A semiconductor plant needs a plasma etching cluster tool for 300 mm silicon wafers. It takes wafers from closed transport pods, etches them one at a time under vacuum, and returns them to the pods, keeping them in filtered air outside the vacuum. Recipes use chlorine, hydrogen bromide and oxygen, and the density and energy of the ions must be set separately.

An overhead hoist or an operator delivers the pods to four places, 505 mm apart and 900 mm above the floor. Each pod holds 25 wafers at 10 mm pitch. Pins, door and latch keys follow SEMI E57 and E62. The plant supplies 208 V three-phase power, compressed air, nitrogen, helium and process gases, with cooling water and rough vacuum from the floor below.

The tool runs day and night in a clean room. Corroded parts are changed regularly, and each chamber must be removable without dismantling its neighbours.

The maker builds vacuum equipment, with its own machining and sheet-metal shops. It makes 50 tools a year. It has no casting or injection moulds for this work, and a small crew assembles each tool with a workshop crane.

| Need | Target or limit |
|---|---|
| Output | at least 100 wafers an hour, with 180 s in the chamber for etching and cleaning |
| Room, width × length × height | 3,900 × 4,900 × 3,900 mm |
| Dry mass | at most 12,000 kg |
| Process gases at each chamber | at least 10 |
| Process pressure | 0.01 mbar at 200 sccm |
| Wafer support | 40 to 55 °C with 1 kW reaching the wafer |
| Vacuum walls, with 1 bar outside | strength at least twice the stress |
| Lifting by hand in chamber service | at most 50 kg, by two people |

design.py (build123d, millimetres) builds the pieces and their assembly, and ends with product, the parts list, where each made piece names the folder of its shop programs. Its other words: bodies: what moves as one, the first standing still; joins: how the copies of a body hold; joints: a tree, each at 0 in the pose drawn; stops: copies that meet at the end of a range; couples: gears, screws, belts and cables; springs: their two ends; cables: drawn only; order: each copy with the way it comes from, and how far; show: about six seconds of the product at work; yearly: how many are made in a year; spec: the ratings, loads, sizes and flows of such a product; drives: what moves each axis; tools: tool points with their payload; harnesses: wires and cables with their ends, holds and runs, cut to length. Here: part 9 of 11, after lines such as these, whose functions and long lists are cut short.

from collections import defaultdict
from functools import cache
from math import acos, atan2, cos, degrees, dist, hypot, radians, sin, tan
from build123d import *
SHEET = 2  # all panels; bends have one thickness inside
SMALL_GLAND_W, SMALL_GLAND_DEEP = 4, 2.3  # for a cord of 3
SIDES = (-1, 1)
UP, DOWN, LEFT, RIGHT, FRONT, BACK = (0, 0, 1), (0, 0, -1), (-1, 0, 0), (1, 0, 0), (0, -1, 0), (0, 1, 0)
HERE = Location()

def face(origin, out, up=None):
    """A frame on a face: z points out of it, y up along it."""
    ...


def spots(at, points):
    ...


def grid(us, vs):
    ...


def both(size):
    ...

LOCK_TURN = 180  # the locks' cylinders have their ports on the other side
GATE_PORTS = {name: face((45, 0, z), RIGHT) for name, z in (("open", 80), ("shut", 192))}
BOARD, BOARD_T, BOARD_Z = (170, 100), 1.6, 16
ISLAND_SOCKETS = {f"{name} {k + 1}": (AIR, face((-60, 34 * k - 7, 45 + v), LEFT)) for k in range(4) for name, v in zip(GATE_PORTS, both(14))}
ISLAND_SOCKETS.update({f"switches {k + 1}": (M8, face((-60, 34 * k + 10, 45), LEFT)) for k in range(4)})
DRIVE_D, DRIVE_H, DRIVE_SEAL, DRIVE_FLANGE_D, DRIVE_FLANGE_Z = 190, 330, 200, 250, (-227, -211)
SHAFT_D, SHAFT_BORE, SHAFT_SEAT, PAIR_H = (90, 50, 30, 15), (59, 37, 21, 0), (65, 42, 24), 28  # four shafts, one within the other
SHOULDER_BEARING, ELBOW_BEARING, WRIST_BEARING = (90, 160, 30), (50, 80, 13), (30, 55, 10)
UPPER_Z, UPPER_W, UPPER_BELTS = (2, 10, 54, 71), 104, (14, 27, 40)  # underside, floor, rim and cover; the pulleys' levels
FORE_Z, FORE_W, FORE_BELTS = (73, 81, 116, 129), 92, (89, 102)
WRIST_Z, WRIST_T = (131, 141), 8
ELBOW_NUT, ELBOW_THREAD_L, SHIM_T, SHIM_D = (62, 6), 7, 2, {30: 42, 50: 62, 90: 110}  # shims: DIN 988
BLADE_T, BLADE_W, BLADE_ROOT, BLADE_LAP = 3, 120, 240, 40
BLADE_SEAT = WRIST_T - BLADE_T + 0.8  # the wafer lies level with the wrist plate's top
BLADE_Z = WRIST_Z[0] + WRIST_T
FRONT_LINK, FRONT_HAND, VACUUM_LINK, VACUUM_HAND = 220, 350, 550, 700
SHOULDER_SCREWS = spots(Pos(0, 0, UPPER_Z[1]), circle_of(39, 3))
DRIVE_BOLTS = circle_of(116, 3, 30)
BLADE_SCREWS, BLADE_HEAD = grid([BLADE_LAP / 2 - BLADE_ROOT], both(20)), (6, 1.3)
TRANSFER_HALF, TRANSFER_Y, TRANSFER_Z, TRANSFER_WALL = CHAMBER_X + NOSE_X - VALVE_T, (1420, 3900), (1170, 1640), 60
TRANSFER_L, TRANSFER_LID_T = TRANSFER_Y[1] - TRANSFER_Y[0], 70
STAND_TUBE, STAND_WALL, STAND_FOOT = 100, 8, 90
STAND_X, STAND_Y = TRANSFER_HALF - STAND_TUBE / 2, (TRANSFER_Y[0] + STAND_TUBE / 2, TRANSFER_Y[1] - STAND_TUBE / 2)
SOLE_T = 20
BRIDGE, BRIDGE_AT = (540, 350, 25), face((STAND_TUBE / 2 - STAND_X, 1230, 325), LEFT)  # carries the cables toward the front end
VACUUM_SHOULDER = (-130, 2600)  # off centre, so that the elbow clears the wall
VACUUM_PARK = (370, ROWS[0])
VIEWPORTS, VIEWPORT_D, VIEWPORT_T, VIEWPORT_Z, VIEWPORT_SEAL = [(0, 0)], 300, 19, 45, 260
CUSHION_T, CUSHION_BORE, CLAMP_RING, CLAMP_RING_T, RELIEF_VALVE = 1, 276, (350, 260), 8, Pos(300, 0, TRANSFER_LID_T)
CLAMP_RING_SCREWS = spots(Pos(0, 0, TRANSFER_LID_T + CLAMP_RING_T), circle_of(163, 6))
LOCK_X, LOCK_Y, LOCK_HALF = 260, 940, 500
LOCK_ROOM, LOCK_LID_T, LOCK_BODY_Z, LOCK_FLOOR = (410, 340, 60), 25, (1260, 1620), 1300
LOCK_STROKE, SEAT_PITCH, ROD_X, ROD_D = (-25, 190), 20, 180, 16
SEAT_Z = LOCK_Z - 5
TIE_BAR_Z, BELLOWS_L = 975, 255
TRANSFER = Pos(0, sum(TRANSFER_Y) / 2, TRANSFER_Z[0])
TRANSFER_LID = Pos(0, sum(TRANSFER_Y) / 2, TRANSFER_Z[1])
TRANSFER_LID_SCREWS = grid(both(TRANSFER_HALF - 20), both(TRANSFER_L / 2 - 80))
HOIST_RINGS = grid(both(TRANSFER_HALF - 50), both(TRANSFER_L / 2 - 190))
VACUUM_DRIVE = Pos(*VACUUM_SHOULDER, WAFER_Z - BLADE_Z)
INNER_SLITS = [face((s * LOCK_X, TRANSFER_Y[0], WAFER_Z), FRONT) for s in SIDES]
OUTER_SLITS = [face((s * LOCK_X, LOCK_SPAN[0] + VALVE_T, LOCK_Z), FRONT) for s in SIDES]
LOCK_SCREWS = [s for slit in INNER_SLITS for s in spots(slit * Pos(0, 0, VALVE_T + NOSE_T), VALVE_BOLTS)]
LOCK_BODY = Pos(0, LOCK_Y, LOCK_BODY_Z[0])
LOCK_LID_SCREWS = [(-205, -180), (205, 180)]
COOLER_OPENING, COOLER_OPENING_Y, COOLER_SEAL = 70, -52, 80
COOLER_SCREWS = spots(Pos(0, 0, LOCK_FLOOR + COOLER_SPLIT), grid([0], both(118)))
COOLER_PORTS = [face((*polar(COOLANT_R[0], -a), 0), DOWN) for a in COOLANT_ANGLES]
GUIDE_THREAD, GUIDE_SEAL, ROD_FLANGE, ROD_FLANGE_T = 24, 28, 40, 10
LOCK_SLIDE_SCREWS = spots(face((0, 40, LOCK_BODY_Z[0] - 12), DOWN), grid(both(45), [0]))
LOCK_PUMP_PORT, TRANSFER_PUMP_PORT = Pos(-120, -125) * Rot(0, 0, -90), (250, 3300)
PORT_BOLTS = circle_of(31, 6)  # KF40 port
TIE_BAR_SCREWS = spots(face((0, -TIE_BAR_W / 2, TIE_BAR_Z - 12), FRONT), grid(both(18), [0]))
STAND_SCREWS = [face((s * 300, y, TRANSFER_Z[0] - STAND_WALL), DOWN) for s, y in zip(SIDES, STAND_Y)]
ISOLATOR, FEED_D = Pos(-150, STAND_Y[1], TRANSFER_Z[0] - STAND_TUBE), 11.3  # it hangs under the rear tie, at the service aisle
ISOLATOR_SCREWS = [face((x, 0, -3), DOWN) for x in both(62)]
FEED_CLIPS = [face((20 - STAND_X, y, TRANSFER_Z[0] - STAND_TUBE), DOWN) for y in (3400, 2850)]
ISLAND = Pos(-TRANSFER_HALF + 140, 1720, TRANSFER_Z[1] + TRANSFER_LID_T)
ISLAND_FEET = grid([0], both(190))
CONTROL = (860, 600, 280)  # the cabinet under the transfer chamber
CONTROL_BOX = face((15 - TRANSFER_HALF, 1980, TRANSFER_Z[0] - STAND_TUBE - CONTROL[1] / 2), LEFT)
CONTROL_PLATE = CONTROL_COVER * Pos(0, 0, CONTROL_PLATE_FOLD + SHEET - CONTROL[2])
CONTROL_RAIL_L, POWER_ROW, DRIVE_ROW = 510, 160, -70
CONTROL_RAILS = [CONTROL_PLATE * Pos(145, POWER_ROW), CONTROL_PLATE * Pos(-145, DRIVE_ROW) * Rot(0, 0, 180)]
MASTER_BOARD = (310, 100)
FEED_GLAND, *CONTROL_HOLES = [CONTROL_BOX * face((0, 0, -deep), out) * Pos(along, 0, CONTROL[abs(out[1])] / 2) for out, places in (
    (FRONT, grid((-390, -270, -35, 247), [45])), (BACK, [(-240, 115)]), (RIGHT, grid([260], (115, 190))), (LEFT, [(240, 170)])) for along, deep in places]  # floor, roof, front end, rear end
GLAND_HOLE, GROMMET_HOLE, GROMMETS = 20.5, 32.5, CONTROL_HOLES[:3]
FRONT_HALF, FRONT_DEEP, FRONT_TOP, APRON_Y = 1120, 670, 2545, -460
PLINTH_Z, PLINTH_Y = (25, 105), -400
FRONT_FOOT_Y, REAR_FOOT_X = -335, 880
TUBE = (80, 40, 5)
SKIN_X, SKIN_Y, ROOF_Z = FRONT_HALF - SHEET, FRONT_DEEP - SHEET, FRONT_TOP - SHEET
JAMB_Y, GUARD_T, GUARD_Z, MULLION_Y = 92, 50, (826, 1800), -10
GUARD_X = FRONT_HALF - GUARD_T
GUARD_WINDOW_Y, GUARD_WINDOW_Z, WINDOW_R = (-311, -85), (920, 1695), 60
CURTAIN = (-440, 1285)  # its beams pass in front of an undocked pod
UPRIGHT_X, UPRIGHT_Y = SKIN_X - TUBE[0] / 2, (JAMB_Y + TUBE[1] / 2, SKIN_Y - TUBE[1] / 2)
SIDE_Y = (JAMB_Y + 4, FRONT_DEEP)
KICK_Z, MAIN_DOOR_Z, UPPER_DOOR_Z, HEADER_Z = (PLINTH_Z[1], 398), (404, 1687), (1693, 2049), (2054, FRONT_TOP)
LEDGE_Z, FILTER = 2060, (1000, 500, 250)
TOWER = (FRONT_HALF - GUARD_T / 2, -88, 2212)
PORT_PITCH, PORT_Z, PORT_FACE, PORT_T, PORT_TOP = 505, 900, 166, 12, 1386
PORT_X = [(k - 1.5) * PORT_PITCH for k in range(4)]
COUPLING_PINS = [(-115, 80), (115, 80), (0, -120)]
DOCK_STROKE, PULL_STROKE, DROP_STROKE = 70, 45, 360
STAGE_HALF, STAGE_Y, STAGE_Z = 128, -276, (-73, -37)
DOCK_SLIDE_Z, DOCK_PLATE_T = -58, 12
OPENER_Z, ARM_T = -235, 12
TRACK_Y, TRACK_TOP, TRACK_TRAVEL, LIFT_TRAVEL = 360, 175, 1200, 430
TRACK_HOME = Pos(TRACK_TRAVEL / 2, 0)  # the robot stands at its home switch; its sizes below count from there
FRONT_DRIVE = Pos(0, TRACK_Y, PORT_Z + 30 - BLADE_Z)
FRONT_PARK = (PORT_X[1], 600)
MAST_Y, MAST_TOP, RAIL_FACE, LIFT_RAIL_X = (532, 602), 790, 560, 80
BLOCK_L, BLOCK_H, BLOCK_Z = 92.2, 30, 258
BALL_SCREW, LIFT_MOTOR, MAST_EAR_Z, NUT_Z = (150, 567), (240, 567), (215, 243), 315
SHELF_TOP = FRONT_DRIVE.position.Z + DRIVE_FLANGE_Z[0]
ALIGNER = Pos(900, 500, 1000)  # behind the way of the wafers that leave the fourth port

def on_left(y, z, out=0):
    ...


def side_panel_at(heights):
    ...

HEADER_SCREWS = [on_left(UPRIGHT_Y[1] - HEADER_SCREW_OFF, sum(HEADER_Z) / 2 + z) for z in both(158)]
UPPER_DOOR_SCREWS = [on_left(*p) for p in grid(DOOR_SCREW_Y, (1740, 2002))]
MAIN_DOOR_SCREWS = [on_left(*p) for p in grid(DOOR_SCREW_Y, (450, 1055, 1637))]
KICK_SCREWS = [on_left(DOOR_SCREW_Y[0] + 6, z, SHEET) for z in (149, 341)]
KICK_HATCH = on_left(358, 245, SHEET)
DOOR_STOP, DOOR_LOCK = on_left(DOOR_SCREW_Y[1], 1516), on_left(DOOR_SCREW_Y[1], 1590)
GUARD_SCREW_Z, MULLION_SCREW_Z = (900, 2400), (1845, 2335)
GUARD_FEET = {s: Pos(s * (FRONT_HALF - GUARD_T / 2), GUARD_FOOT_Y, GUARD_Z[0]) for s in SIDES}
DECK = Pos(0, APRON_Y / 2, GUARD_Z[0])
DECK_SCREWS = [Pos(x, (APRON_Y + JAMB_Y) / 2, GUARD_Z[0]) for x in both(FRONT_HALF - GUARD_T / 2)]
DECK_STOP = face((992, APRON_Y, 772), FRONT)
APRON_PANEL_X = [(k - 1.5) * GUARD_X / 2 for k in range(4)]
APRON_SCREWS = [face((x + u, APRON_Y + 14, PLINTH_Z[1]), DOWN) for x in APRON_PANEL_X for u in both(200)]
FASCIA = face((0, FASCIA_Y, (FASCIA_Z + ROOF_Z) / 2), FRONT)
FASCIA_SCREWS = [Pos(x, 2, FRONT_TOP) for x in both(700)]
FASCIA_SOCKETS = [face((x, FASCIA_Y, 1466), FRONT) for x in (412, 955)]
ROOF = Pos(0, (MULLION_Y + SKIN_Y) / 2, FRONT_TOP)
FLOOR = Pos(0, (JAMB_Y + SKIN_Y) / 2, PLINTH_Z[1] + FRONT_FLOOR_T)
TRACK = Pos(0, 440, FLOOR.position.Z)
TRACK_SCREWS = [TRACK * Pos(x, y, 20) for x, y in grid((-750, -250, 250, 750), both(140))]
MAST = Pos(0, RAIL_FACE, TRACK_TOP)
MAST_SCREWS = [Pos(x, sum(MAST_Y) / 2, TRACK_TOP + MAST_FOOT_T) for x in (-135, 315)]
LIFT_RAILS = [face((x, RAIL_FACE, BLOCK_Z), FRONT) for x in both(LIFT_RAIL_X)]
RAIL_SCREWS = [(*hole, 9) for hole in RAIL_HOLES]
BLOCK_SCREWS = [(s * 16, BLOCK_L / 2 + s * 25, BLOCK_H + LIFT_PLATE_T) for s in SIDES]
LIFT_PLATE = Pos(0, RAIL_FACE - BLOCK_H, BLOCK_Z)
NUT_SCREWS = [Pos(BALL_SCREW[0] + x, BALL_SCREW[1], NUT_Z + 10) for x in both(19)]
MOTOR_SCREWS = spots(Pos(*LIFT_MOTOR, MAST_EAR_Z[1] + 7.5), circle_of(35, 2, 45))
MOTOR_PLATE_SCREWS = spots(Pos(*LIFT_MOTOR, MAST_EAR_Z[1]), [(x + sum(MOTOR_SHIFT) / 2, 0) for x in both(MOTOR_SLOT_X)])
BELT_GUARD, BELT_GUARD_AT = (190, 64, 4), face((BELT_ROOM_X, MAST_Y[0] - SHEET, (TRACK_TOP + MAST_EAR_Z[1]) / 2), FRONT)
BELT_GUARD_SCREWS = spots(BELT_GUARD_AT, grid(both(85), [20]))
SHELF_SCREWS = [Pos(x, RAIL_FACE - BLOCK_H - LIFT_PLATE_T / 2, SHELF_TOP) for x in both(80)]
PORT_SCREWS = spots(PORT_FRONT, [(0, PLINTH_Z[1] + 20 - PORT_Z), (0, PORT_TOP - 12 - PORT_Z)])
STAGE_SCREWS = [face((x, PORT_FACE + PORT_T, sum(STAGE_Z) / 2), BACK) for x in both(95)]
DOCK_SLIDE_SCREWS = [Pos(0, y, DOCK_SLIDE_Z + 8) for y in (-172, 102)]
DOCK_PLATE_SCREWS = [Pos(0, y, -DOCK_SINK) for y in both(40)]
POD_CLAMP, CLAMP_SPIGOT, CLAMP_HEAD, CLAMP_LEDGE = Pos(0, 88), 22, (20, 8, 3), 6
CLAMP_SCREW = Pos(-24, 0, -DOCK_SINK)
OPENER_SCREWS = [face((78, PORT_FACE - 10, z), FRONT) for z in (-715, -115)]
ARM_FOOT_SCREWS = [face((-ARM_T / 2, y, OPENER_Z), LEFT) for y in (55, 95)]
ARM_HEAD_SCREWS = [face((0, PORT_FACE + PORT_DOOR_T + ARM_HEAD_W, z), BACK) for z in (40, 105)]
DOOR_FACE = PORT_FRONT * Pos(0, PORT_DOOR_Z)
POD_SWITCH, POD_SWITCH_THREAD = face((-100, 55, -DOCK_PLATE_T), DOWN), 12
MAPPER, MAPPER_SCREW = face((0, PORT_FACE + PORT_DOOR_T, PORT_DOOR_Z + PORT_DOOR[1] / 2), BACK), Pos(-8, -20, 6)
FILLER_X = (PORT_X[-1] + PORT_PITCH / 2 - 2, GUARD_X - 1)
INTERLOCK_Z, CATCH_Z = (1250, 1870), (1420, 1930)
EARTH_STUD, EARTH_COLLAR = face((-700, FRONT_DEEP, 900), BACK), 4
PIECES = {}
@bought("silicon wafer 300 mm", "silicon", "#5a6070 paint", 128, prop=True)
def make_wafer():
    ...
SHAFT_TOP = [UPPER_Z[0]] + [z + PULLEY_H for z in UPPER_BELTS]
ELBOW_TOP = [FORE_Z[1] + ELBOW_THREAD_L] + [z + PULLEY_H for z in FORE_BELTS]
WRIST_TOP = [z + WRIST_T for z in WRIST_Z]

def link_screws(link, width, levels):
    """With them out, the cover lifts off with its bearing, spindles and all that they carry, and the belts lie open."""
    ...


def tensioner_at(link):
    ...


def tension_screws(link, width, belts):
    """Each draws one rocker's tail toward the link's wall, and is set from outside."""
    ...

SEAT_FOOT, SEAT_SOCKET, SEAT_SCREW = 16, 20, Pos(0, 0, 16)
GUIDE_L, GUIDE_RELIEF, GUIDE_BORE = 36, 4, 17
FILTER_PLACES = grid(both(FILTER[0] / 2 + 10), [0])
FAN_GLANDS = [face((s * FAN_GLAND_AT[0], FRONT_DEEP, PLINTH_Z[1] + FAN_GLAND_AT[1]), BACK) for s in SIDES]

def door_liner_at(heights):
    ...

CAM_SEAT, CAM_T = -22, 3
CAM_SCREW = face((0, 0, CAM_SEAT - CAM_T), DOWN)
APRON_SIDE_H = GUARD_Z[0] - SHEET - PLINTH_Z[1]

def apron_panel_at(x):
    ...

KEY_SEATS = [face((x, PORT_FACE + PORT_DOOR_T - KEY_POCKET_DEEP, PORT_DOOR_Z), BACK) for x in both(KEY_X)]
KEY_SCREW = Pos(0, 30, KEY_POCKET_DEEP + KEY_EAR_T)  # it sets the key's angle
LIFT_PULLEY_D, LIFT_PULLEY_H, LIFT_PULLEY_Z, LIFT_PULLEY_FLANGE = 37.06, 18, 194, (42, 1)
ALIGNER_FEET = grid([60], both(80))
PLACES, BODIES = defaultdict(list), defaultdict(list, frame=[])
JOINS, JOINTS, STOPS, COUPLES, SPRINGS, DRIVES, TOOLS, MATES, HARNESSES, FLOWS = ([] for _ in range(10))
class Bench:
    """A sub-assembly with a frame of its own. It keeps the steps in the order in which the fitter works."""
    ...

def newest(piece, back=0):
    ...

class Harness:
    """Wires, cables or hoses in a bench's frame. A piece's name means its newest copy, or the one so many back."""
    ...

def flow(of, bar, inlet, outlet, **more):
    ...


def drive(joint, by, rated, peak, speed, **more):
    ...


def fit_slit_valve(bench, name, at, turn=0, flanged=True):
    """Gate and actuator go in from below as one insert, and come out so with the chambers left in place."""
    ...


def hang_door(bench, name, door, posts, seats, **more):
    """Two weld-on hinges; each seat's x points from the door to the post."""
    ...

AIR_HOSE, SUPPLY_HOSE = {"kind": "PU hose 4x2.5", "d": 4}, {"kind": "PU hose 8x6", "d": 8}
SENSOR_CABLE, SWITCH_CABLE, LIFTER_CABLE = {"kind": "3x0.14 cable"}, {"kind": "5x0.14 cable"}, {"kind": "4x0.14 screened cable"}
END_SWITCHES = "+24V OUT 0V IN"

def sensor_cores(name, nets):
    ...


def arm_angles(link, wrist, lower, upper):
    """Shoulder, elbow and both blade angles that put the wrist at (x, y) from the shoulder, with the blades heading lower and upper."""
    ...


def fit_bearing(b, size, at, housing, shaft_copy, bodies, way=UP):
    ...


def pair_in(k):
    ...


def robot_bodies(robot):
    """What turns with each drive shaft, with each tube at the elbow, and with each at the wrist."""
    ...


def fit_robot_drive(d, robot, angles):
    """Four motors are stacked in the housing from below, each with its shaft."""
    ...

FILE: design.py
def fit_robot_arm(b, at, robot, link, hand, angles, shafts, motors, on, spans, speed):
    """The arm is built up on the drive. Each belt runs 1:1, so a blade keeps its heading while its motor stands."""
    at_shoulder, at_elbow, at_wrist = robot_bodies(robot)
    upper, fore = at_shoulder[0], at_elbow[0]
    shoulder = at * Rot(0, 0, angles[0])
    elbow = shoulder * Pos(link, 0) * Rot(0, 0, angles[1])
    wrists = [elbow * Pos(link, 0) * Rot(0, 0, a) for a in angles[2:]]

    def nest(pieces, frames, bodies, tops):
        """Tubes go on from the innermost outward, each with the bearings between it and the last."""
        tubes = []
        for k in reversed(range(len(pieces))):
            tubes.insert(0, b.put(pieces[k], frames[k], travel=120, body=bodies[k]))
            if len(tubes) > 1:
                fit_bearing(b, pair_in(k + 4 - len(pieces)), frames[k] * Pos(0, 0, tops[k]), *tubes[:2], bodies[k:])
        return tubes

    def shim(bore, frame, body):
        """The hub over it rests on the bearing's inner ring."""
        PIECES[f"Shim ring {bore}"] = {"bought": f"stainless shim ring {bore} x {SHIM_D[bore]} x {SHIM_T}", "material": "stainless steel", "finish": "stainless", "grams": round((SHIM_D[bore] ** 2 - bore ** 2) / 80)}
        b.put(f"Shim ring {bore}", frame, body=body)

    def belts(frame, levels, body, member, width):
        b.put(f"{robot} {member} tensioner", frame * tensioner_at(link), body=body)
        copies = [b.place(f"{robot} belt", frame * Pos(0, 0, z), body) for z in levels]
        b.steps.append({"put": copies, "in_place": "wound"})
        b.screws("Cap", 4, 25, [frame * s for s in tension_screws(link, width, levels)], body, [Plane(frame).y_dir * 10, (0, 0, 300)])
        return copies

    shim(SHAFT_D[0], shoulder, upper)
    b.put(f"{robot} upper arm", shoulder, body=upper)
    b.screws("Cap", 5, 16, [shoulder * s for s in SHOULDER_SCREWS], upper)
    first = [b.put(f"Pulley {d}", shoulder * Pos(0, 0, z), body=body, glue=s) for d, z, body, s in zip(SHAFT_D[1:], UPPER_BELTS, at_shoulder[1:], shafts[1:])]
    idlers = nest(("Elbow spindle", "Outer idler", "Inner idler"), [elbow] * 3, at_elbow, ELBOW_TOP)
    upper_belts = belts(shoulder, UPPER_BELTS, upper, "upper arm", UPPER_W)
    cover = b.put(f"{robot} upper arm cover", shoulder, body=upper)
    b.screws("Cap", 4, 16, [shoulder * s for s in link_screws(link, UPPER_W, UPPER_Z)], upper)
    fit_bearing(b, ELBOW_BEARING, elbow * Pos(0, 0, UPPER_Z[3]), cover, idlers[0], (upper, fore))

    shim(SHAFT_D[1], elbow * Pos(0, 0, UPPER_Z[3]), fore)
    b.put(f"{robot} forearm", elbow, body=fore, glue=idlers[0])
    b.put("Elbow nut", elbow * Pos(0, 0, FORE_Z[1]), body=fore)
    second = [b.put(f"Pulley {d}", elbow * Pos(0, 0, z), body=body, glue=s) for d, z, body, s in zip(SHAFT_D[2:], FORE_BELTS, at_elbow[1:], idlers[1:])]
    spindles = nest(("Outer wrist spindle", "Inner wrist spindle"), wrists, at_wrist, WRIST_TOP)
    fore_belts = belts(elbow, FORE_BELTS, fore, "forearm", FORE_W)
    cover = b.put(f"{robot} forearm cover", elbow, body=fore)
    b.screws("Cap", 4, 16, [elbow * s for s in link_screws(link, FORE_W, FORE_Z)], fore)
    fit_bearing(b, WRIST_BEARING, wrists[0] * Pos(0, 0, FORE_Z[3]), cover, spindles[0], (fore, at_wrist[0]))
    shim(SHAFT_D[2], wrists[0] * Pos(0, 0, FORE_Z[3]), at_wrist[0])

    b.joint(upper, "hinge", shoulder.position, UP, spans[0], on)
    b.joint(fore, "hinge", (elbow * Pos(0, 0, UPPER_Z[3] - 6)).position, UP, spans[1], upper)
    drive(upper, motors[0], 9, 28, speed)
    drive(fore, motors[3], 9, 28, speed, **{"with": upper})
    blades = []
    for k, (level, frame, body) in enumerate(zip(("lower", "upper"), wrists, at_wrist)):
        b.put(f"{robot} {level} wrist", frame * Pos(0, 0, WRIST_Z[k]), body=body, press=spindles[k])  # it drops on at 150 C, so no force passes the bearings
        seat = frame * Pos(hand, 0, WRIST_Z[k] + BLADE_SEAT)
        blades.append(b.put("Blade", seat, body=body))
        b.step([b.place("Blade screw", s, body) for s in spots(seat * Pos(0, 0, BLADE_T - BLADE_HEAD[1]), BLADE_SCREWS)], UP, 9)
        b.joint(body, "hinge", (frame * Pos(0, 0, FORE_Z[3] - 5)).position, UP, spans[2], fore)
        drive(body, motors[1 + k], 9, 28, speed, **{"with": upper})
        TOOLS.append({"on": blades[k], "at": b.point((frame * Pos(hand, 0, WRIST_TOP[k])).position), "payload_kg": 0.13})
        if (robot, level) == ("Vacuum", "lower"):
            b.put("Wafer", frame * Pos(hand, 0, BLADE_Z), body=body, rests=blades[0])
    for k in (0, 1):
        b.joint(at_elbow[1 + k], "hinge", (elbow * Pos(0, 0, ELBOW_TOP[k] - PAIR_H / 2)).position, UP, on=fore)
        COUPLES.append({"follows": at_elbow[1 + k], "drive": at_wrist[1 - k], "between": [second[k], spindles[1 - k]], "belt": fore_belts[k]})
    for k in (0, 1, 2):
        b.joint(at_shoulder[1 + k], "hinge", (shoulder * Pos(0, 0, SHAFT_TOP[k] - PAIR_H / 2)).position, UP, on=upper)
        COUPLES.append({"follows": at_shoulder[1 + k], "drive": at_elbow[2 - k], "between": [first[k], idlers[2 - k]], "belt": upper_belts[k]})


def vacuum_angles(wrist_x):
    return arm_angles(VACUUM_LINK, (wrist_x - VACUUM_SHOULDER[0], VACUUM_PARK[1] - VACUUM_SHOULDER[1]), 180, 90)


def fit_roughing_valve(b, at, then=((0, 0, -250),)):
    b.put("Roughing valve", at, DOWN)
    seats = [at * face((x, y, -8), DOWN) for x, y in PORT_BOLTS]
    b.screws("Cap", 5, 16, seats[::3], then=then)
    for s, pair in zip(SIDES, (seats[2::2], seats[1::4])):  # these pass beside its outlet and its vent block
        b.screws("Cap", 5, 16, pair, then=[Plane(at).x_dir * (15 * s), *then])


def fit_lock(b, n, at):
    lift, under = f"lock lift {n}", at * Pos(0, 0, LOCK_BODY_Z[0])
    cooler = Bench(f"cooler {n}", at * Pos(0, 0, LOCK_FLOOR))
    cooler.put("Cooling plate", braze=cooler.put("Cooling underplate"))
    b.seal(COOLER_SEAL, at * Pos(0, COOLER_OPENING_Y, LOCK_FLOOR))
    b.take(cooler, UP, 340)
    b.screws("Cap", 6, 25, [at * s for s in COOLER_SCREWS], then=[(0, 0, 320)])
    for turn in (0, 180):
        axis = at * Rot(0, 0, turn) * Pos(ROD_X, 0)
        w = Bench(f"bellows {n} {turn}")
        guide = w.put("Rod guide", axis * Pos(0, 0, LOCK_BODY_Z[0]))
        bellows = w.put("Lock bellows", axis * Pos(0, 0, TIE_BAR_Z + ROD_FLANGE_T), DOWN, body=lift)  # its upper end is welded to the guide
        w.put("Lift rod", axis * Pos(0, 0, TIE_BAR_Z), DOWN, 420, lift, weld=bellows)
        w.put("Rod bush", axis * Pos(0, 0, LOCK_BODY_Z[0] + GUIDE_L), travel=100, press=guide)
        b.small_seal(GUIDE_SEAL, axis * Pos(0, 0, LOCK_BODY_Z[0] + SMALL_GLAND_DEEP / 2), DOWN)
        b.take(w, DOWN, 150)
        b.put("Wafer seat", axis * Pos(0, 0, SEAT_Z), travel=320, body=lift)
        b.screws("Cap", 6, 25, [axis * Pos(0, 0, SEAT_Z) * SEAT_SCREW], lift, [(0, 0, 280)])
        SPRINGS.append({"copy": bellows, "from": ["frame", b.point((axis * Pos(0, 0, TIE_BAR_Z + ROD_FLANGE_T + BELLOWS_L)).position)], "to": [lift, b.point((axis * Pos(0, 0, TIE_BAR_Z + ROD_FLANGE_T)).position)]})
    b.put("Tie bar", at * Pos(0, 0, TIE_BAR_Z), DOWN, body=lift)
    b.screws("Cap", 8, 40, spots(at * face((0, 0, TIE_BAR_Z - 25), DOWN), grid(both(ROD_X), [0])), lift)
    slide = b.unit("Lock slide", "Lock slide carriage", under, lift, BACK)
    b.screws("Cap", 6, 25, [at * s for s in LOCK_SLIDE_SCREWS])
    b.screws("Cap", 6, 50, [at * s for s in TIE_BAR_SCREWS], lift)
    b.joint(lift, "slide", (at * Pos(0, 34, TIE_BAR_Z)).position, UP, LOCK_STROKE)
    drive(lift, slide, 360, 1000, 100, brake=True)
    fit_roughing_valve(b, under * LOCK_PUMP_PORT)
    flow("water", 4, *(cooler.at * seat for seat in COOLER_PORTS), bore=5)
    top = at * Pos(0, 0, LOCK_BODY_Z[1])
    b.put("Lock seal", top)
    b.put("Lock lid", top)
    b.screws("Cap", 8, 40, spots(top * Pos(0, 0, LOCK_LID_T), LOCK_LID_SCREWS))


def pipe_locks(b, after):
    """Air comes up a front leg to the valve island, and goes on to the locks' slit valves. Water runs through both cooling plates."""
    h, chamber, locks = Harness(b, "lock air", after), newest("Transfer chamber"), newest("Lock body")
    legs = dict(zip(SIDES, (newest("Stand leg", 3), newest("Stand leg", 1))))
    h.pad("island", newest("Transfer lid"), (-568.5, 1600, 1690), (0, -3, -1))
    h.pad("high", chamber, (-568.5, 1450, 1590))
    h.pad("low", chamber, (-568.5, 1450, 1340))
    h.pad("inner 1", chamber, (-490, 1414, 1215), RIGHT)
    h.pad("across", newest("Stand tie", 1), (-260, 1415.5, 1140), RIGHT)
    h.pad("inner 2", chamber, (30, 1415.5, 1215), RIGHT)
    h.pad("side", locks, (-506, 1130, 1280), FRONT)
    h.pad("corner", locks, (-506, 880, 1280), FRONT)
    h.pad("outer 1", locks, (-440, 776, 1218), RIGHT)
    h.pad("under", locks, (-260, 774.5, 1215), RIGHT)
    h.pad("outer 2", locks, (-40, 774.5, 1212), RIGHT)
    valves = (("inner 1", 2, (175, 190, 200), (230, 212, 165)), ("inner 2", 0, (205, 220, 215), (230, 212, 165)), ("outer 1", 3, (240, 250, 245), (210, 295, 220)), ("outer 2", 1, (275, 280, 300), (292, 365, 300)))
    for k, (valve, back, *lengths) in enumerate(valves, 1):
        for port in GATE_PORTS:
            h.plug(f"{port} {k}", "Valve island", f"{port} {k}")
            h.port(f"{port} {valve}", "Slit cylinder", GATE_PORTS[port], back=back)
            h.cable(AIR_HOSE, f"{port} {k}", f"{port} {valve}")
        h.plug(f"switches {k}", "Valve island", f"switches {k}", "M8 5", keyed="marker sleeve")
        h.plug(f"switches {valve}", "Slit cylinder", "switches", "M8 5", back)
        h.cable(SWITCH_CABLE, f"switches {k}", f"switches {valve}", cores=sensor_cores(valve, f"{END_SWITCHES} WAFER"))
        for port, at_island, at_valve in zip((*GATE_PORTS, "switches"), *lengths):
            h.run(f"{port} {k}", at_island, tuple((ISLAND * ISLAND_SOCKETS[f"{port} {k}"][1] * Pos(15, 0, 60 if port in GATE_PORTS else 75)).position), "island")
            h.run(valve, at_valve, f"{port} {valve}")
    h.run("island", 200, "high", 260, "low", 200, (-560, 1405, 1240), "inner 1", 252, "across", 308, "inner 2", cover="ties")
    h.run("low", 375, (-555, 1380, 1275), "side", 258, "corner", 172, (-508, 810, 1245), "outer 1", 182, "under", 225, "outer 2", cover="ties")

    h = Harness(b, "supplies", after)
    h.outside("air", (-575, 1495, 0), UP)
    h.plug("air in", "Valve island", "air in")
    for copy, z in ((legs[-1], 450), (legs[-1], 950), (chamber, 1560)):
        h.pad(f"air {z}", copy, (-564, 1495, z), UP)
    h.lead(SUPPLY_HOSE, "air", 465, "air 450", 515, "air 950", 620, "air 1560", 560, (-590, 1600, 1720), (-590, 1780, 1810), "air in")
    for s, name, tail in zip(SIDES, ("feed", "return"), (415, 400)):
        for end, seat in zip((name, f"{name} link"), COOLER_PORTS[::s]):
            h.port(end, "Cooling underplate", seat, back=s < 0)
        h.outside(f"{name} floor", (s * 500, 1400, 0), UP)
        for z in (450, 950):
            h.pad(f"{name} {z}", legs[s], (s * 500, 1416, z), UP)
        h.pad(f"{name} lock", locks, (s * 484, 960, 1256), FRONT)
        h.lead(SUPPLY_HOSE, f"{name} floor", 465, f"{name} 450", 515, f"{name} 950", 625, f"{name} lock", tail, (s * 465, 885, 1225), (s * 400, 878, 1195), (s * 320, 882, 1185), name)
    h.pad("link", locks, (0, 880, 1256), RIGHT)
    h.lead(SUPPLY_HOSE, "feed link", 350, (-170, 884, 1195), "link", 360, (170, 884, 1195), "return link")


def fit_control_box(b, beam):
    """The devices slide on from their rail's free end."""
    box = b.put("Control box", CONTROL_BOX, weld=beam)
    plate = b.put("Control plate", CONTROL_PLATE, travel=CONTROL[2], weld=box)
    b.put("Feed gland", FEED_GLAND, snap=box)
    b.step([b.place("Grommet", seat) for seat in GROMMETS], DOWN)
    rails = [b.put("Control rail", at, travel=CONTROL[2], weld=plate) for at in CONTROL_RAILS]
    for rail, row, free, devices in ((rails[0], POWER_ROW, -200, {"Breaker block": 265, "Contactor": 165, "Drive supply": 75, "Module supply": -20}),
                                     (rails[1], DRIVE_ROW, 269, {"Master carrier": -202, "Servo drive": 35})):
        for piece, u in devices.items():
            b.put(piece, CONTROL_PLATE * Pos(u, row, 2), [(0, free - u, 0), (300, 0, 0)], clamp=rail)
    b.put("Master board", PLACES["Master carrier"][0] * Pos(0, 0, BOARD_Z), [(0, 0, MASTER_BOARD[1] + 10), (300, 0, 0)], snap=newest("Master carrier"))


def fit_mainframe(b):
    level = TRANSFER_Z[0] - STAND_TUBE / 2
    beams = {-1: b.put("Stand beam", face((-STAND_X, TRANSFER_Y[0], level), BACK))}
    ties = [b.put("Stand tie", face((STAND_TUBE / 2 - STAND_X, y, level), RIGHT), weld=beams[-1]) for y in STAND_Y]
    beams[1] = b.put("Stand beam", face((STAND_X, TRANSFER_Y[0], level), BACK), RIGHT, weld=ties)
    legs = {(s, y): b.put("Stand leg", Pos(s * STAND_X, y, STAND_FOOT + SOLE_T), DOWN, weld=beams[s]) for s, y in grid(SIDES, STAND_Y)}
    for y in STAND_Y:
        b.put("Stand sole", Pos(0, y, STAND_FOOT), DOWN, weld=[legs[s, y] for s in SIDES])
    b.put("Cable bridge", BRIDGE_AT, RIGHT, weld=legs[-1, STAND_Y[0]])
    for x, y in grid(both(STAND_X), STAND_Y):
        b.put("Stand foot", Pos(x, y), DOWN)
    for seat in FEED_CLIPS:
        b.put("Feed clip", seat, weld=beams[-1])
    fit_control_box(b, beams[-1])
    b.put("Main isolator", ISOLATOR, DOWN)
    b.screws("Button", 5, 10, [ISOLATOR * s for s in ISOLATOR_SCREWS])
    chamber = b.put("Transfer chamber", TRANSFER)
    b.screws("Cap", 12, 30, STAND_SCREWS, then=[(0, 0, -2 * STAND_TUBE)])

    angles, d = vacuum_angles(VACUUM_PARK[0]), Bench("vacuum drive", VACUUM_DRIVE)
    shafts, motors = fit_robot_drive(d, "Vacuum", angles)
    b.seal(DRIVE_SEAL, face((*VACUUM_SHOULDER, TRANSFER_Z[0]), DOWN))
    b.take(d, DOWN, 400)
    b.screws("Cap", 8, 30, [face((VACUUM_SHOULDER[0] + x, VACUUM_SHOULDER[1] + y, TRANSFER_Z[0] - 16), DOWN) for x, y in DRIVE_BOLTS])

    locks = Bench("locks")
    locks.put("Lock body", LOCK_BODY)
    for n, s in enumerate(SIDES, 1):
        fit_lock(locks, n, Pos(s * LOCK_X, LOCK_Y))
        fit_slit_valve(locks, f"outer slit {n}", OUTER_SLITS[n - 1], LOCK_TURN, flanged=False)
        fit_slit_valve(b, f"inner slit {n}", INNER_SLITS[n - 1], LOCK_TURN)
    b.take(locks, FRONT, 200)
    b.screws("Cap", 8, 40, LOCK_SCREWS, then=[(0, 0, 260)])

    spans = [[round(limit - angles[0]) for limit in both(122)], [round(limit - angles[1]) for limit in both(178)], both(270)]
    fit_robot_arm(b, VACUUM_DRIVE, "Vacuum", VACUUM_LINK, VACUUM_HAND, angles, shafts, motors, "frame", spans, 120)
    fit_roughing_valve(b, Pos(*TRANSFER_PUMP_PORT, TRANSFER_Z[0]), [(0, 0, -250), (500, 0, 0)])
    b.put("Transfer seal", TRANSFER_LID)
    b.put("Transfer lid", TRANSFER_LID)
    top = TRANSFER_LID * Pos(0, 0, TRANSFER_LID_T)
    b.screws("Cap", 12, 90, spots(top, TRANSFER_LID_SCREWS))
    for seat in spots(TRANSFER_LID * Pos(0, 0, VIEWPORT_Z), VIEWPORTS):
        b.seal(VIEWPORT_SEAL, seat)
        for piece in ("Viewport cushion", "Viewport", "Viewport shield"):
            b.put(piece, seat)
    b.put("Viewport ring", top)
    b.screws("Cap", 6, 20, [TRANSFER_LID * s for s in CLAMP_RING_SCREWS])
    b.put("Relief valve", TRANSFER_LID * RELIEF_VALVE)
    for seat in spots(top, HOIST_RINGS[::3]):
        b.put("Hoist ring", seat)
    b.put("Valve island", ISLAND)
    b.screws("Button", 5, 10, spots(ISLAND * Pos(0, 0, 4), ISLAND_FEET))
    pipe_locks(b, newest("Valve island"))
    MATES.append([chamber, "KF40 port", [*TRANSFER_PUMP_PORT, TRANSFER_Z[0]], DOWN])


WORKING_PORT = 2


def front_angles(wrist_y):
    return arm_angles(FRONT_LINK, (FRONT_PARK[0], wrist_y - TRACK_Y), 270, 270)


def fit_port(front, n, x):
    b = Bench(f"port {n}", Pos(x, -PORT_FACE, PORT_Z))
    dock, drop, pull = (f"{name} {n}" for name in ("dock", "door drop", "door pull"))
    b.put("Sensor bar", way=BACK, clamp=b.put("Port plate"))
    b.put("Port stage", way=FRONT)
    b.screws("Cap", 8, 30, STAGE_SCREWS)
    slide = b.unit("Dock slide", "Dock slide table", HERE, dock)
    b.screws("Cap", 5, 16, DOCK_SLIDE_SCREWS)
    d, hold = Bench(f"dock plate {n}", b.at, dock), f"pod clamp {n}"
    plate = d.put("Dock plate")
    clamp = d.unit("Pod clamp", "Pod clamp head", POD_CLAMP, hold, DOWN)
    d.screws("Cap", 5, 16, [POD_CLAMP * CLAMP_SCREW])
    d.put("Pod switch", POD_SWITCH)
    b.take(d, UP)
    b.screws("Cap", 5, 16, DOCK_PLATE_SCREWS, dock)
    pins = [b.put("Coupling pin", Pos(*p), body=dock, press=plate) for p in COUPLING_PINS]
    opener = [b.place("Opener cylinder"), b.place("Opener carriage", body=drop), b.place("Opener table", body=pull)]
    b.step(opener, FRONT)
    b.screws("Cap", 6, 20, OPENER_SCREWS)
    b.put("Door arm", way=BACK, travel=160, body=pull)
    b.screws("Cap", 6, 20, ARM_FOOT_SCREWS, pull)
    door = b.put("Port door", way=FRONT, travel=40, body=pull)
    b.screws("Cap", 5, 30, ARM_HEAD_SCREWS, pull)
    b.put("Slot mapper", MAPPER, body=pull)
    b.screws("Cap", 5, 16, [MAPPER * MAPPER_SCREW], pull)
    b.joint(dock, "slide", (0, 0, STAGE_Z[1]), FRONT, (0, DOCK_STROKE))
    b.joint(drop, "slide", (55, PORT_FACE - 30, OPENER_Z), DOWN, (0, DROP_STROKE), after={pull: PULL_STROKE})
    b.joint(pull, "slide", (18, 75, OPENER_Z), BACK, (0, PULL_STROKE), drop)
    b.joint(hold, "hinge", (POD_CLAMP * Pos(0, 0, -DOCK_PLATE_T)).position, UP, (0, 90), dock)
    drive(hold, clamp, 0.5, 0.6, 180)
    drive(dock, slide, 100, 120, 70)
    drive(drop, opener[:2], 245, 295, 200, brake=True)
    drive(pull, opener[1:], 100, 120, 60)
    for side, seat in zip(("left", "right"), KEY_SEATS):
        key = f"{side} key {n}"
        drive(key, b.unit("Key actuator", "Latch key", seat, key, on=pull), 1.5, 1.8, 180)
        b.screws("Cap", 5, 16, [seat * KEY_SCREW], pull)
        b.joint(key, "hinge", seat.position, BACK, (0, 90), pull)
    over_sill = [(0, -100, 0), (0, 0, 40), (0, -500, 0)]
    front.take(b, over_sill)
    front.screws("Button", 6, 20, [b.at * s for s in PORT_SCREWS], then=over_sill)
    TOOLS.append({"on": plate, "at": b.point((0, 0, 13)), "payload_kg": 3.2})
    if n == 1:
        MATES.extend([[plate, "load port", b.point((0, 0, 0)), UP], [door, "port door", b.point(DOOR_FACE.position), FRONT]])
    return pins


def set_pod(b, n, x, pins):
    at, dock = Pos(x, -PORT_FACE, PORT_Z), f"dock {n}"
    pod, drawn_back = Bench(f"pod {n}", at, dock), {copy: [0, PULL_STROKE, 0] for body in ("door pull", "left key", "right key") for copy in BODIES[f"{body} {n}"]}
    pod.put("Pod shell", rests=pins)
    pod.put("Pod door", DOOR_FACE, BACK, body=f"door pull {n}" if n == WORKING_PORT else dock)
    b.take(pod, [(0, 0, 13), (0, -DOCK_STROKE, 0), (0, 0, 1500)])
    b.steps[-1]["aside"] = drawn_back


def fit_front_robot(front):
    b, bed = Bench("front robot", TRACK_HOME), TRACK_HOME.inverse() * TRACK
    track = [b.place("Track", bed), b.place("Track table", TRACK, "track")]
    b.step([*track, b.place("Energy chain", bed)])
    b.body = "track"
    mast, screw_at, motor_at = Bench("mast", TRACK_HOME, "track"), Pos(*BALL_SCREW, MAST_EAR_Z[1]), Pos(*LIFT_MOTOR, MAST_EAR_Z[1])
    column, carriages = mast.put("Mast", MAST), []
    for rail in LIFT_RAILS:
        carriages.append(mast.unit("Lift rail", "Lift carriage", rail, "lift")[1])
        mast.screws("Cap", 5, 20, spots(rail, RAIL_SCREWS[2:]))
        mast.screws("Cap", 5, 20, spots(rail, RAIL_SCREWS[:2]))
        mast.steps[-1]["aside"] = {carriages[-1]: [0, 0, LIFT_TRAVEL / 2]}
    mast.put("Lift plate", LIFT_PLATE, FRONT, 100, "lift")
    mast.screws("Cap", 5, 25, [s for rail in LIFT_RAILS for s in spots(rail, BLOCK_SCREWS)], "lift")
    screw, nut = mast.place("Ball screw", screw_at, "lift screw"), mast.place("Ball nut", Pos(*BALL_SCREW, NUT_Z), "lift")
    mast.step([screw, nut], UP, 150)
    mast.screws("Cap", 5, 20, NUT_SCREWS, "lift")
    fit_bearing(mast, (12, 32, 20), screw_at, column, screw, ("track", "lift screw"))
    mast.steps.insert(1, mast.steps.pop())  # the bearing goes into the bare mast
    mast.put("Motor plate", motor_at)
    mast.screws("Cap", 6, 20, MOTOR_PLATE_SCREWS)  # they are tightened once the belt is on and taut
    motor = mast.unit("Lift motor", "Lift motor shaft", motor_at, "lift motor")
    mast.screws("Cap", 5, 16, MOTOR_SCREWS)
    pulleys = [mast.put("Lift pulley", Pos(*place, LIFT_PULLEY_Z), DOWN, body=body, glue=on) for place, body, on in ((LIFT_MOTOR, "lift motor", motor[1]), (BALL_SCREW, "lift screw", screw))]
    belt_copy = mast.place("Lift belt", Pos(*BALL_SCREW, LIFT_PULLEY_Z))
    mast.steps.append({"put": [belt_copy], "in_place": "wound"})
    mast.put("Belt guard", BELT_GUARD_AT)
    mast.screws("Button", 5, 10, BELT_GUARD_SCREWS)
    b.take(mast, UP)
    b.screws("Cap", 10, 30, MAST_SCREWS)
    b.joint("track", "slide", (0, TRACK.position.Y, TRACK_TOP - 30), LEFT, (0, TRACK_TRAVEL))
    b.joint("lift", "slide", (LIFT_RAIL_X, RAIL_FACE - 10, BLOCK_Z + BLOCK_L / 2), UP, (0, LIFT_TRAVEL), "track")
    b.joint("lift screw", "hinge", (*BALL_SCREW, MAST_EAR_Z[1] - 10), UP, on="track")
    b.joint("lift motor", "hinge", motor_at.position, UP, on="track")
    STOPS.extend({"joint": "lift", "at": z, "between": [carriages[0], column]} for z in (0, LIFT_TRAVEL))
    COUPLES.append({"follows": "lift screw", "drive": "lift", "ratio": -36, "between": [screw, nut], "unit": True})
    COUPLES.append({"follows": "lift motor", "drive": "lift screw", "between": pulleys, "belt": belt_copy})
    drive("track", track, 420, 900, 1000)
    drive("lift", motor, 700, 2100, 400, brake=True)

    b.body = "lift"
    b.put("Lift shelf", Pos(0, TRACK_Y, SHELF_TOP), FRONT)
    b.screws("Cap", 8, 40, SHELF_SCREWS)
    angles, d = front_angles(FRONT_PARK[1]), Bench("front drive", TRACK_HOME * FRONT_DRIVE, "lift")
    shafts, motors = fit_robot_drive(d, "Front", angles)
    b.take(d, UP, 400)
    b.screws("Cap", 8, 30, spots(FRONT_DRIVE * Pos(0, 0, DRIVE_FLANGE_Z[1]), DRIVE_BOLTS))
    fit_robot_arm(b, FRONT_DRIVE, "Front", FRONT_LINK, FRONT_HAND, angles, shafts, motors, "lift", [both(225), [round(limit - angles[1]) for limit in both(165)], both(180)], 240)
    over_sill = [(0, 0, 50), (0, -1200, 0)]
    front.take(b, over_sill)
    front.screws("Cap", 8, 30, TRACK_SCREWS[:-2], then=over_sill)
    front.screws("Cap", 8, 30, TRACK_SCREWS[-2:], then=over_sill)
    front.steps[-1]["aside"] = {copy: [-TRACK_TRAVEL / 4, 0, 0] for body, copies in BODIES.items() if body.startswith(("track", "lift", "front")) for copy in copies}

def fit_front_frame(b):
    level = sum(PLINTH_Z) / 2
    side_at = {s: face((s * (SKIN_X - TUBE[1] / 2), PLINTH_Y, level), BACK) for s in SIDES}
    sides = {-1: b.put("Plinth side", side_at[-1])}
    ties = [b.put("Plinth tie", face((TUBE[1] - SKIN_X, y, level), RIGHT, BACK), weld=sides[-1]) for y in (PLINTH_Y + TUBE[1] / 2, *UPRIGHT_Y)]
    sides[1] = b.put("Plinth side", side_at[1], RIGHT, weld=ties)
    b.put("Front floor", FLOOR, weld=ties[1:])
    posts = {(s, k): b.put("Upright", Pos(s * UPRIGHT_X, y, PLINTH_Z[1]), weld=[sides[s], ties[k + 1]]) for s in SIDES for k, y in enumerate(UPRIGHT_Y)}
    ledge = b.put("Filter ledge", Pos(0, (PORT_T + SKIN_Y) / 2, LEDGE_Z), UP, 550, weld=list(posts.values()))
    heights = [PORT_Z + s.position.Z for s in PORT_SCREWS] + [ROOF_Z - TUBE[1] / 2]
    beams = [b.put("Port beam", face((2 - GUARD_X, JAMB_Y - TUBE[0] / 2, z), RIGHT), FRONT, weld=[posts[s, 0] for s in SIDES]) for z in heights]
    for s in SIDES:
        b.put("Port filler", face((s * sum(FILLER_X) / 2, PORT_T, (PLINTH_Z[1] + PORT_TOP) / 2), FRONT), weld=beams[:2])
    b.put("Head beam", face((TUBE[0] / 2 - UPRIGHT_X, UPRIGHT_Y[1], ROOF_Z - TUBE[0] / 2), RIGHT, BACK), UP, 100, weld=[posts[s, 1] for s in SIDES])
    b.put("Front roof", ROOF, weld=list(posts.values()))
    for s, out in zip(SIDES, (BACK, FRONT)):
        b.put("Rear panel", face((0, SKIN_Y + SHEET / 2, PLINTH_Z[1]), out), BACK, weld=posts[s, 1])
    b.put("Earth stud", EARTH_STUD, weld=newest("Rear panel", 1))
    wall = b.put("Right panel", face((FRONT_HALF, sum(SIDE_Y) / 2, (KICK_Z[0] + 1 + UPPER_DOOR_Z[1]) / 2), RIGHT), weld=[posts[1, 0], posts[1, 1]])
    b.put("Aligner bracket", ALIGNER, [(-150, 0, 0), (0, -800, 0)], weld=wall)
    b.put("Kick panel", side_panel_at(KICK_Z), weld=[posts[-1, 0], posts[-1, 1]])
    aprons, sill = [], []
    for s in SIDES:
        aprons.append(b.put("Apron side", face((s * FRONT_HALF, (APRON_Y + JAMB_Y) / 2, PLINTH_Z[1] + APRON_SIDE_H / 2), (s, 0, 0)), weld=[sides[s], posts[s, 0], *sill]))
        b.put("Apron plate", face((s * (FRONT_HALF + SHEET), -225, 455), (s, 0, 0)), weld=aprons[-1])
        sill = sill or [b.put("Apron sill", Pos(0, APRON_SCREWS[0].position.Y, PLINTH_Z[1] + SHEET), RIGHT, weld=aprons)]
    for x, y in grid(both(SKIN_X - TUBE[1] / 2), [FRONT_FOOT_Y]) + grid(both(REAR_FOOT_X), UPRIGHT_Y[1:]):
        b.put("Plinth foot", Pos(x, y), DOWN)
    for back, seat in zip((1, 0), FAN_GLANDS):
        b.put("Fan gland", seat, snap=newest("Rear panel", back))
    for z in INTERLOCK_Z:
        b.put("Door sensor", face((0.15 - SKIN_X, UPRIGHT_Y[1], z), LEFT), [(200, 0, 0), (0, -800, 0)])
    for z in CATCH_Z:
        b.put("Door catch", on_left(UPRIGHT_Y[1], z, -SHEET))
    return ledge, aprons[0]


def fit_guard(front, side, s):
    b, middle = Bench(f"{side} guard"), s * (FRONT_HALF - GUARD_T / 2)
    skin = b.put(f"{side} guard", face((s * FRONT_HALF, 0, GUARD_Z[0]), (s, 0, 0)))
    if s > 0:
        b.put("Tower bracket", face((middle, MULLION_Y, TOWER[2] - 60), FRONT), weld=skin)
    window = face((middle, sum(GUARD_WINDOW_Y) / 2, sum(GUARD_WINDOW_Z) / 2), RIGHT)
    back = b.put(f"{side} guard back", face((s * GUARD_X, 0, GUARD_Z[0]), (-s, 0, 0)), weld=skin)
    b.put("Guard foot", GUARD_FEET[s], DOWN, weld=[skin, back])
    lining = b.put("Guard lining", window, DOWN, 900, glue=[skin, back])
    b.put("Guard pane", window, glue=lining)
    b.put("Light curtain", face((s * GUARD_X, *CURTAIN), (-s, 0, 0)), clamp=back)
    if s > 0:
        b.screws("Button", 5, 10, [face((middle, MULLION_Y, z), FRONT) for z in MULLION_SCREW_Z])
        b.put("Signal tower", Pos(*TOWER))
    front.take(b, UP)
    front.screws("Cap", 8, 30, [GUARD_FEET[s] * face((0, 0, -2 * SHEET), DOWN)], then=[(0, 0, -150), (-s * 200, 0, 0), (0, -300, 0)])
    for z in GUARD_SCREW_Z:
        front.screws("Cap", 5, 45, [face((middle, JAMB_Y + TUBE[1], z), BACK)], then=[(0, 0, 100), (-2500, 0, 0)])
    return skin


def fit_side_door(front, piece, heights, screws, hinges, **more):
    swing = piece.lower()
    b = Bench(swing, body=swing)
    door = b.put(piece, side_panel_at(heights))
    b.put(f"{piece} liner", door_liner_at(heights), RIGHT)
    b.step([b.place("Panel screw", s) for s in screws], LEFT)
    front.take(b, LEFT)
    hang_door(front, swing, door, hinges.values(), [on_left(JAMB_Y + 2, z) for z in hinges], **more)
    return door


def fit_front_end(tool):
    b = Bench("front end")
    ledge, apron = fit_front_frame(b)
    fit_front_robot(b)
    drive("aligner", b.unit("Aligner", "Aligner chuck", ALIGNER, "aligner", [(0, 0, 20), (-100, 0, 0), (0, -900, 0)]), 0.4, 1.2, 360)
    b.screws("Button", 5, 10, spots(ALIGNER * Pos(0, 0, 4), ALIGNER_FEET))
    b.joint("aligner", "hinge", (ALIGNER * Pos(0, 0, 60)).position, UP)
    pins = [fit_port(b, n, x) for n, x in enumerate(PORT_X, 1)]
    b.put("Port deck", DECK, FRONT, 480)
    b.screws("Button", 5, 10, DECK_SCREWS)
    b.put("Guarded stop", DECK_STOP, snap="Port deck-1")
    guard = fit_guard(b, "Left", -1)
    fit_guard(b, "Right", 1)
    for x in APRON_PANEL_X:
        b.put("Apron panel", apron_panel_at(x))
    b.screws("Button", 5, 10, APRON_SCREWS)
    for x, _ in FILTER_PLACES:
        b.put("Fan filter", Pos(x, (PORT_T + SKIN_Y) / 2, LEDGE_Z), FRONT, 700, rests=ledge)
    fascia = b.put("Fascia", FASCIA)
    b.screws("Button", 5, 10, FASCIA_SCREWS)
    for seat in FASCIA_SOCKETS:
        b.put("Service socket", seat, clamp=fascia)
    middle = Pos(0, 0, sum(HEADER_Z) / 2)
    for turn in (HERE, middle * Rot(0, 180, 0) * middle.inverse()):
        b.put("Header panel", turn * side_panel_at(HEADER_Z))
        b.screws("Button", 6, 20, [turn * s for s in HEADER_SCREWS])
    b.put("Kick hatch", KICK_HATCH)
    b.step([b.place("Hatch screw", s) for s in KICK_SCREWS], LEFT)

    door = fit_side_door(b, "Main door", MAIN_DOOR_Z, MAIN_DOOR_SCREWS, {1583: guard, 502: apron}, after={"door lock": 90})
    b.put("Guarded stop", DOOR_STOP, body="main door", snap=door)
    b.unit("Door lock", "Door lock barrel", DOOR_LOCK, "door lock", on="main door", clamp=door)
    over_door = [(0, -60, 0), (30, 0, 0), (0, 0, 280), (-300, 0, 0)]
    b.put("Door cam", DOOR_LOCK, [(CAM_T, 0, 0), *over_door], body="door lock")
    b.screws("Button", 5, 10, [DOOR_LOCK * CAM_SCREW], "door lock", over_door)
    b.joint("door lock", "hinge", DOOR_LOCK.position, LEFT, (0, 90), "main door")
    fit_side_door(b, "Upper door", UPPER_DOOR_Z, UPPER_DOOR_SCREWS, {1743: guard, 1999: guard})

    for n, x in enumerate(PORT_X, 1):
        set_pod(b, n, x, pins[n - 1])
    tool.take(b, FRONT, 300)
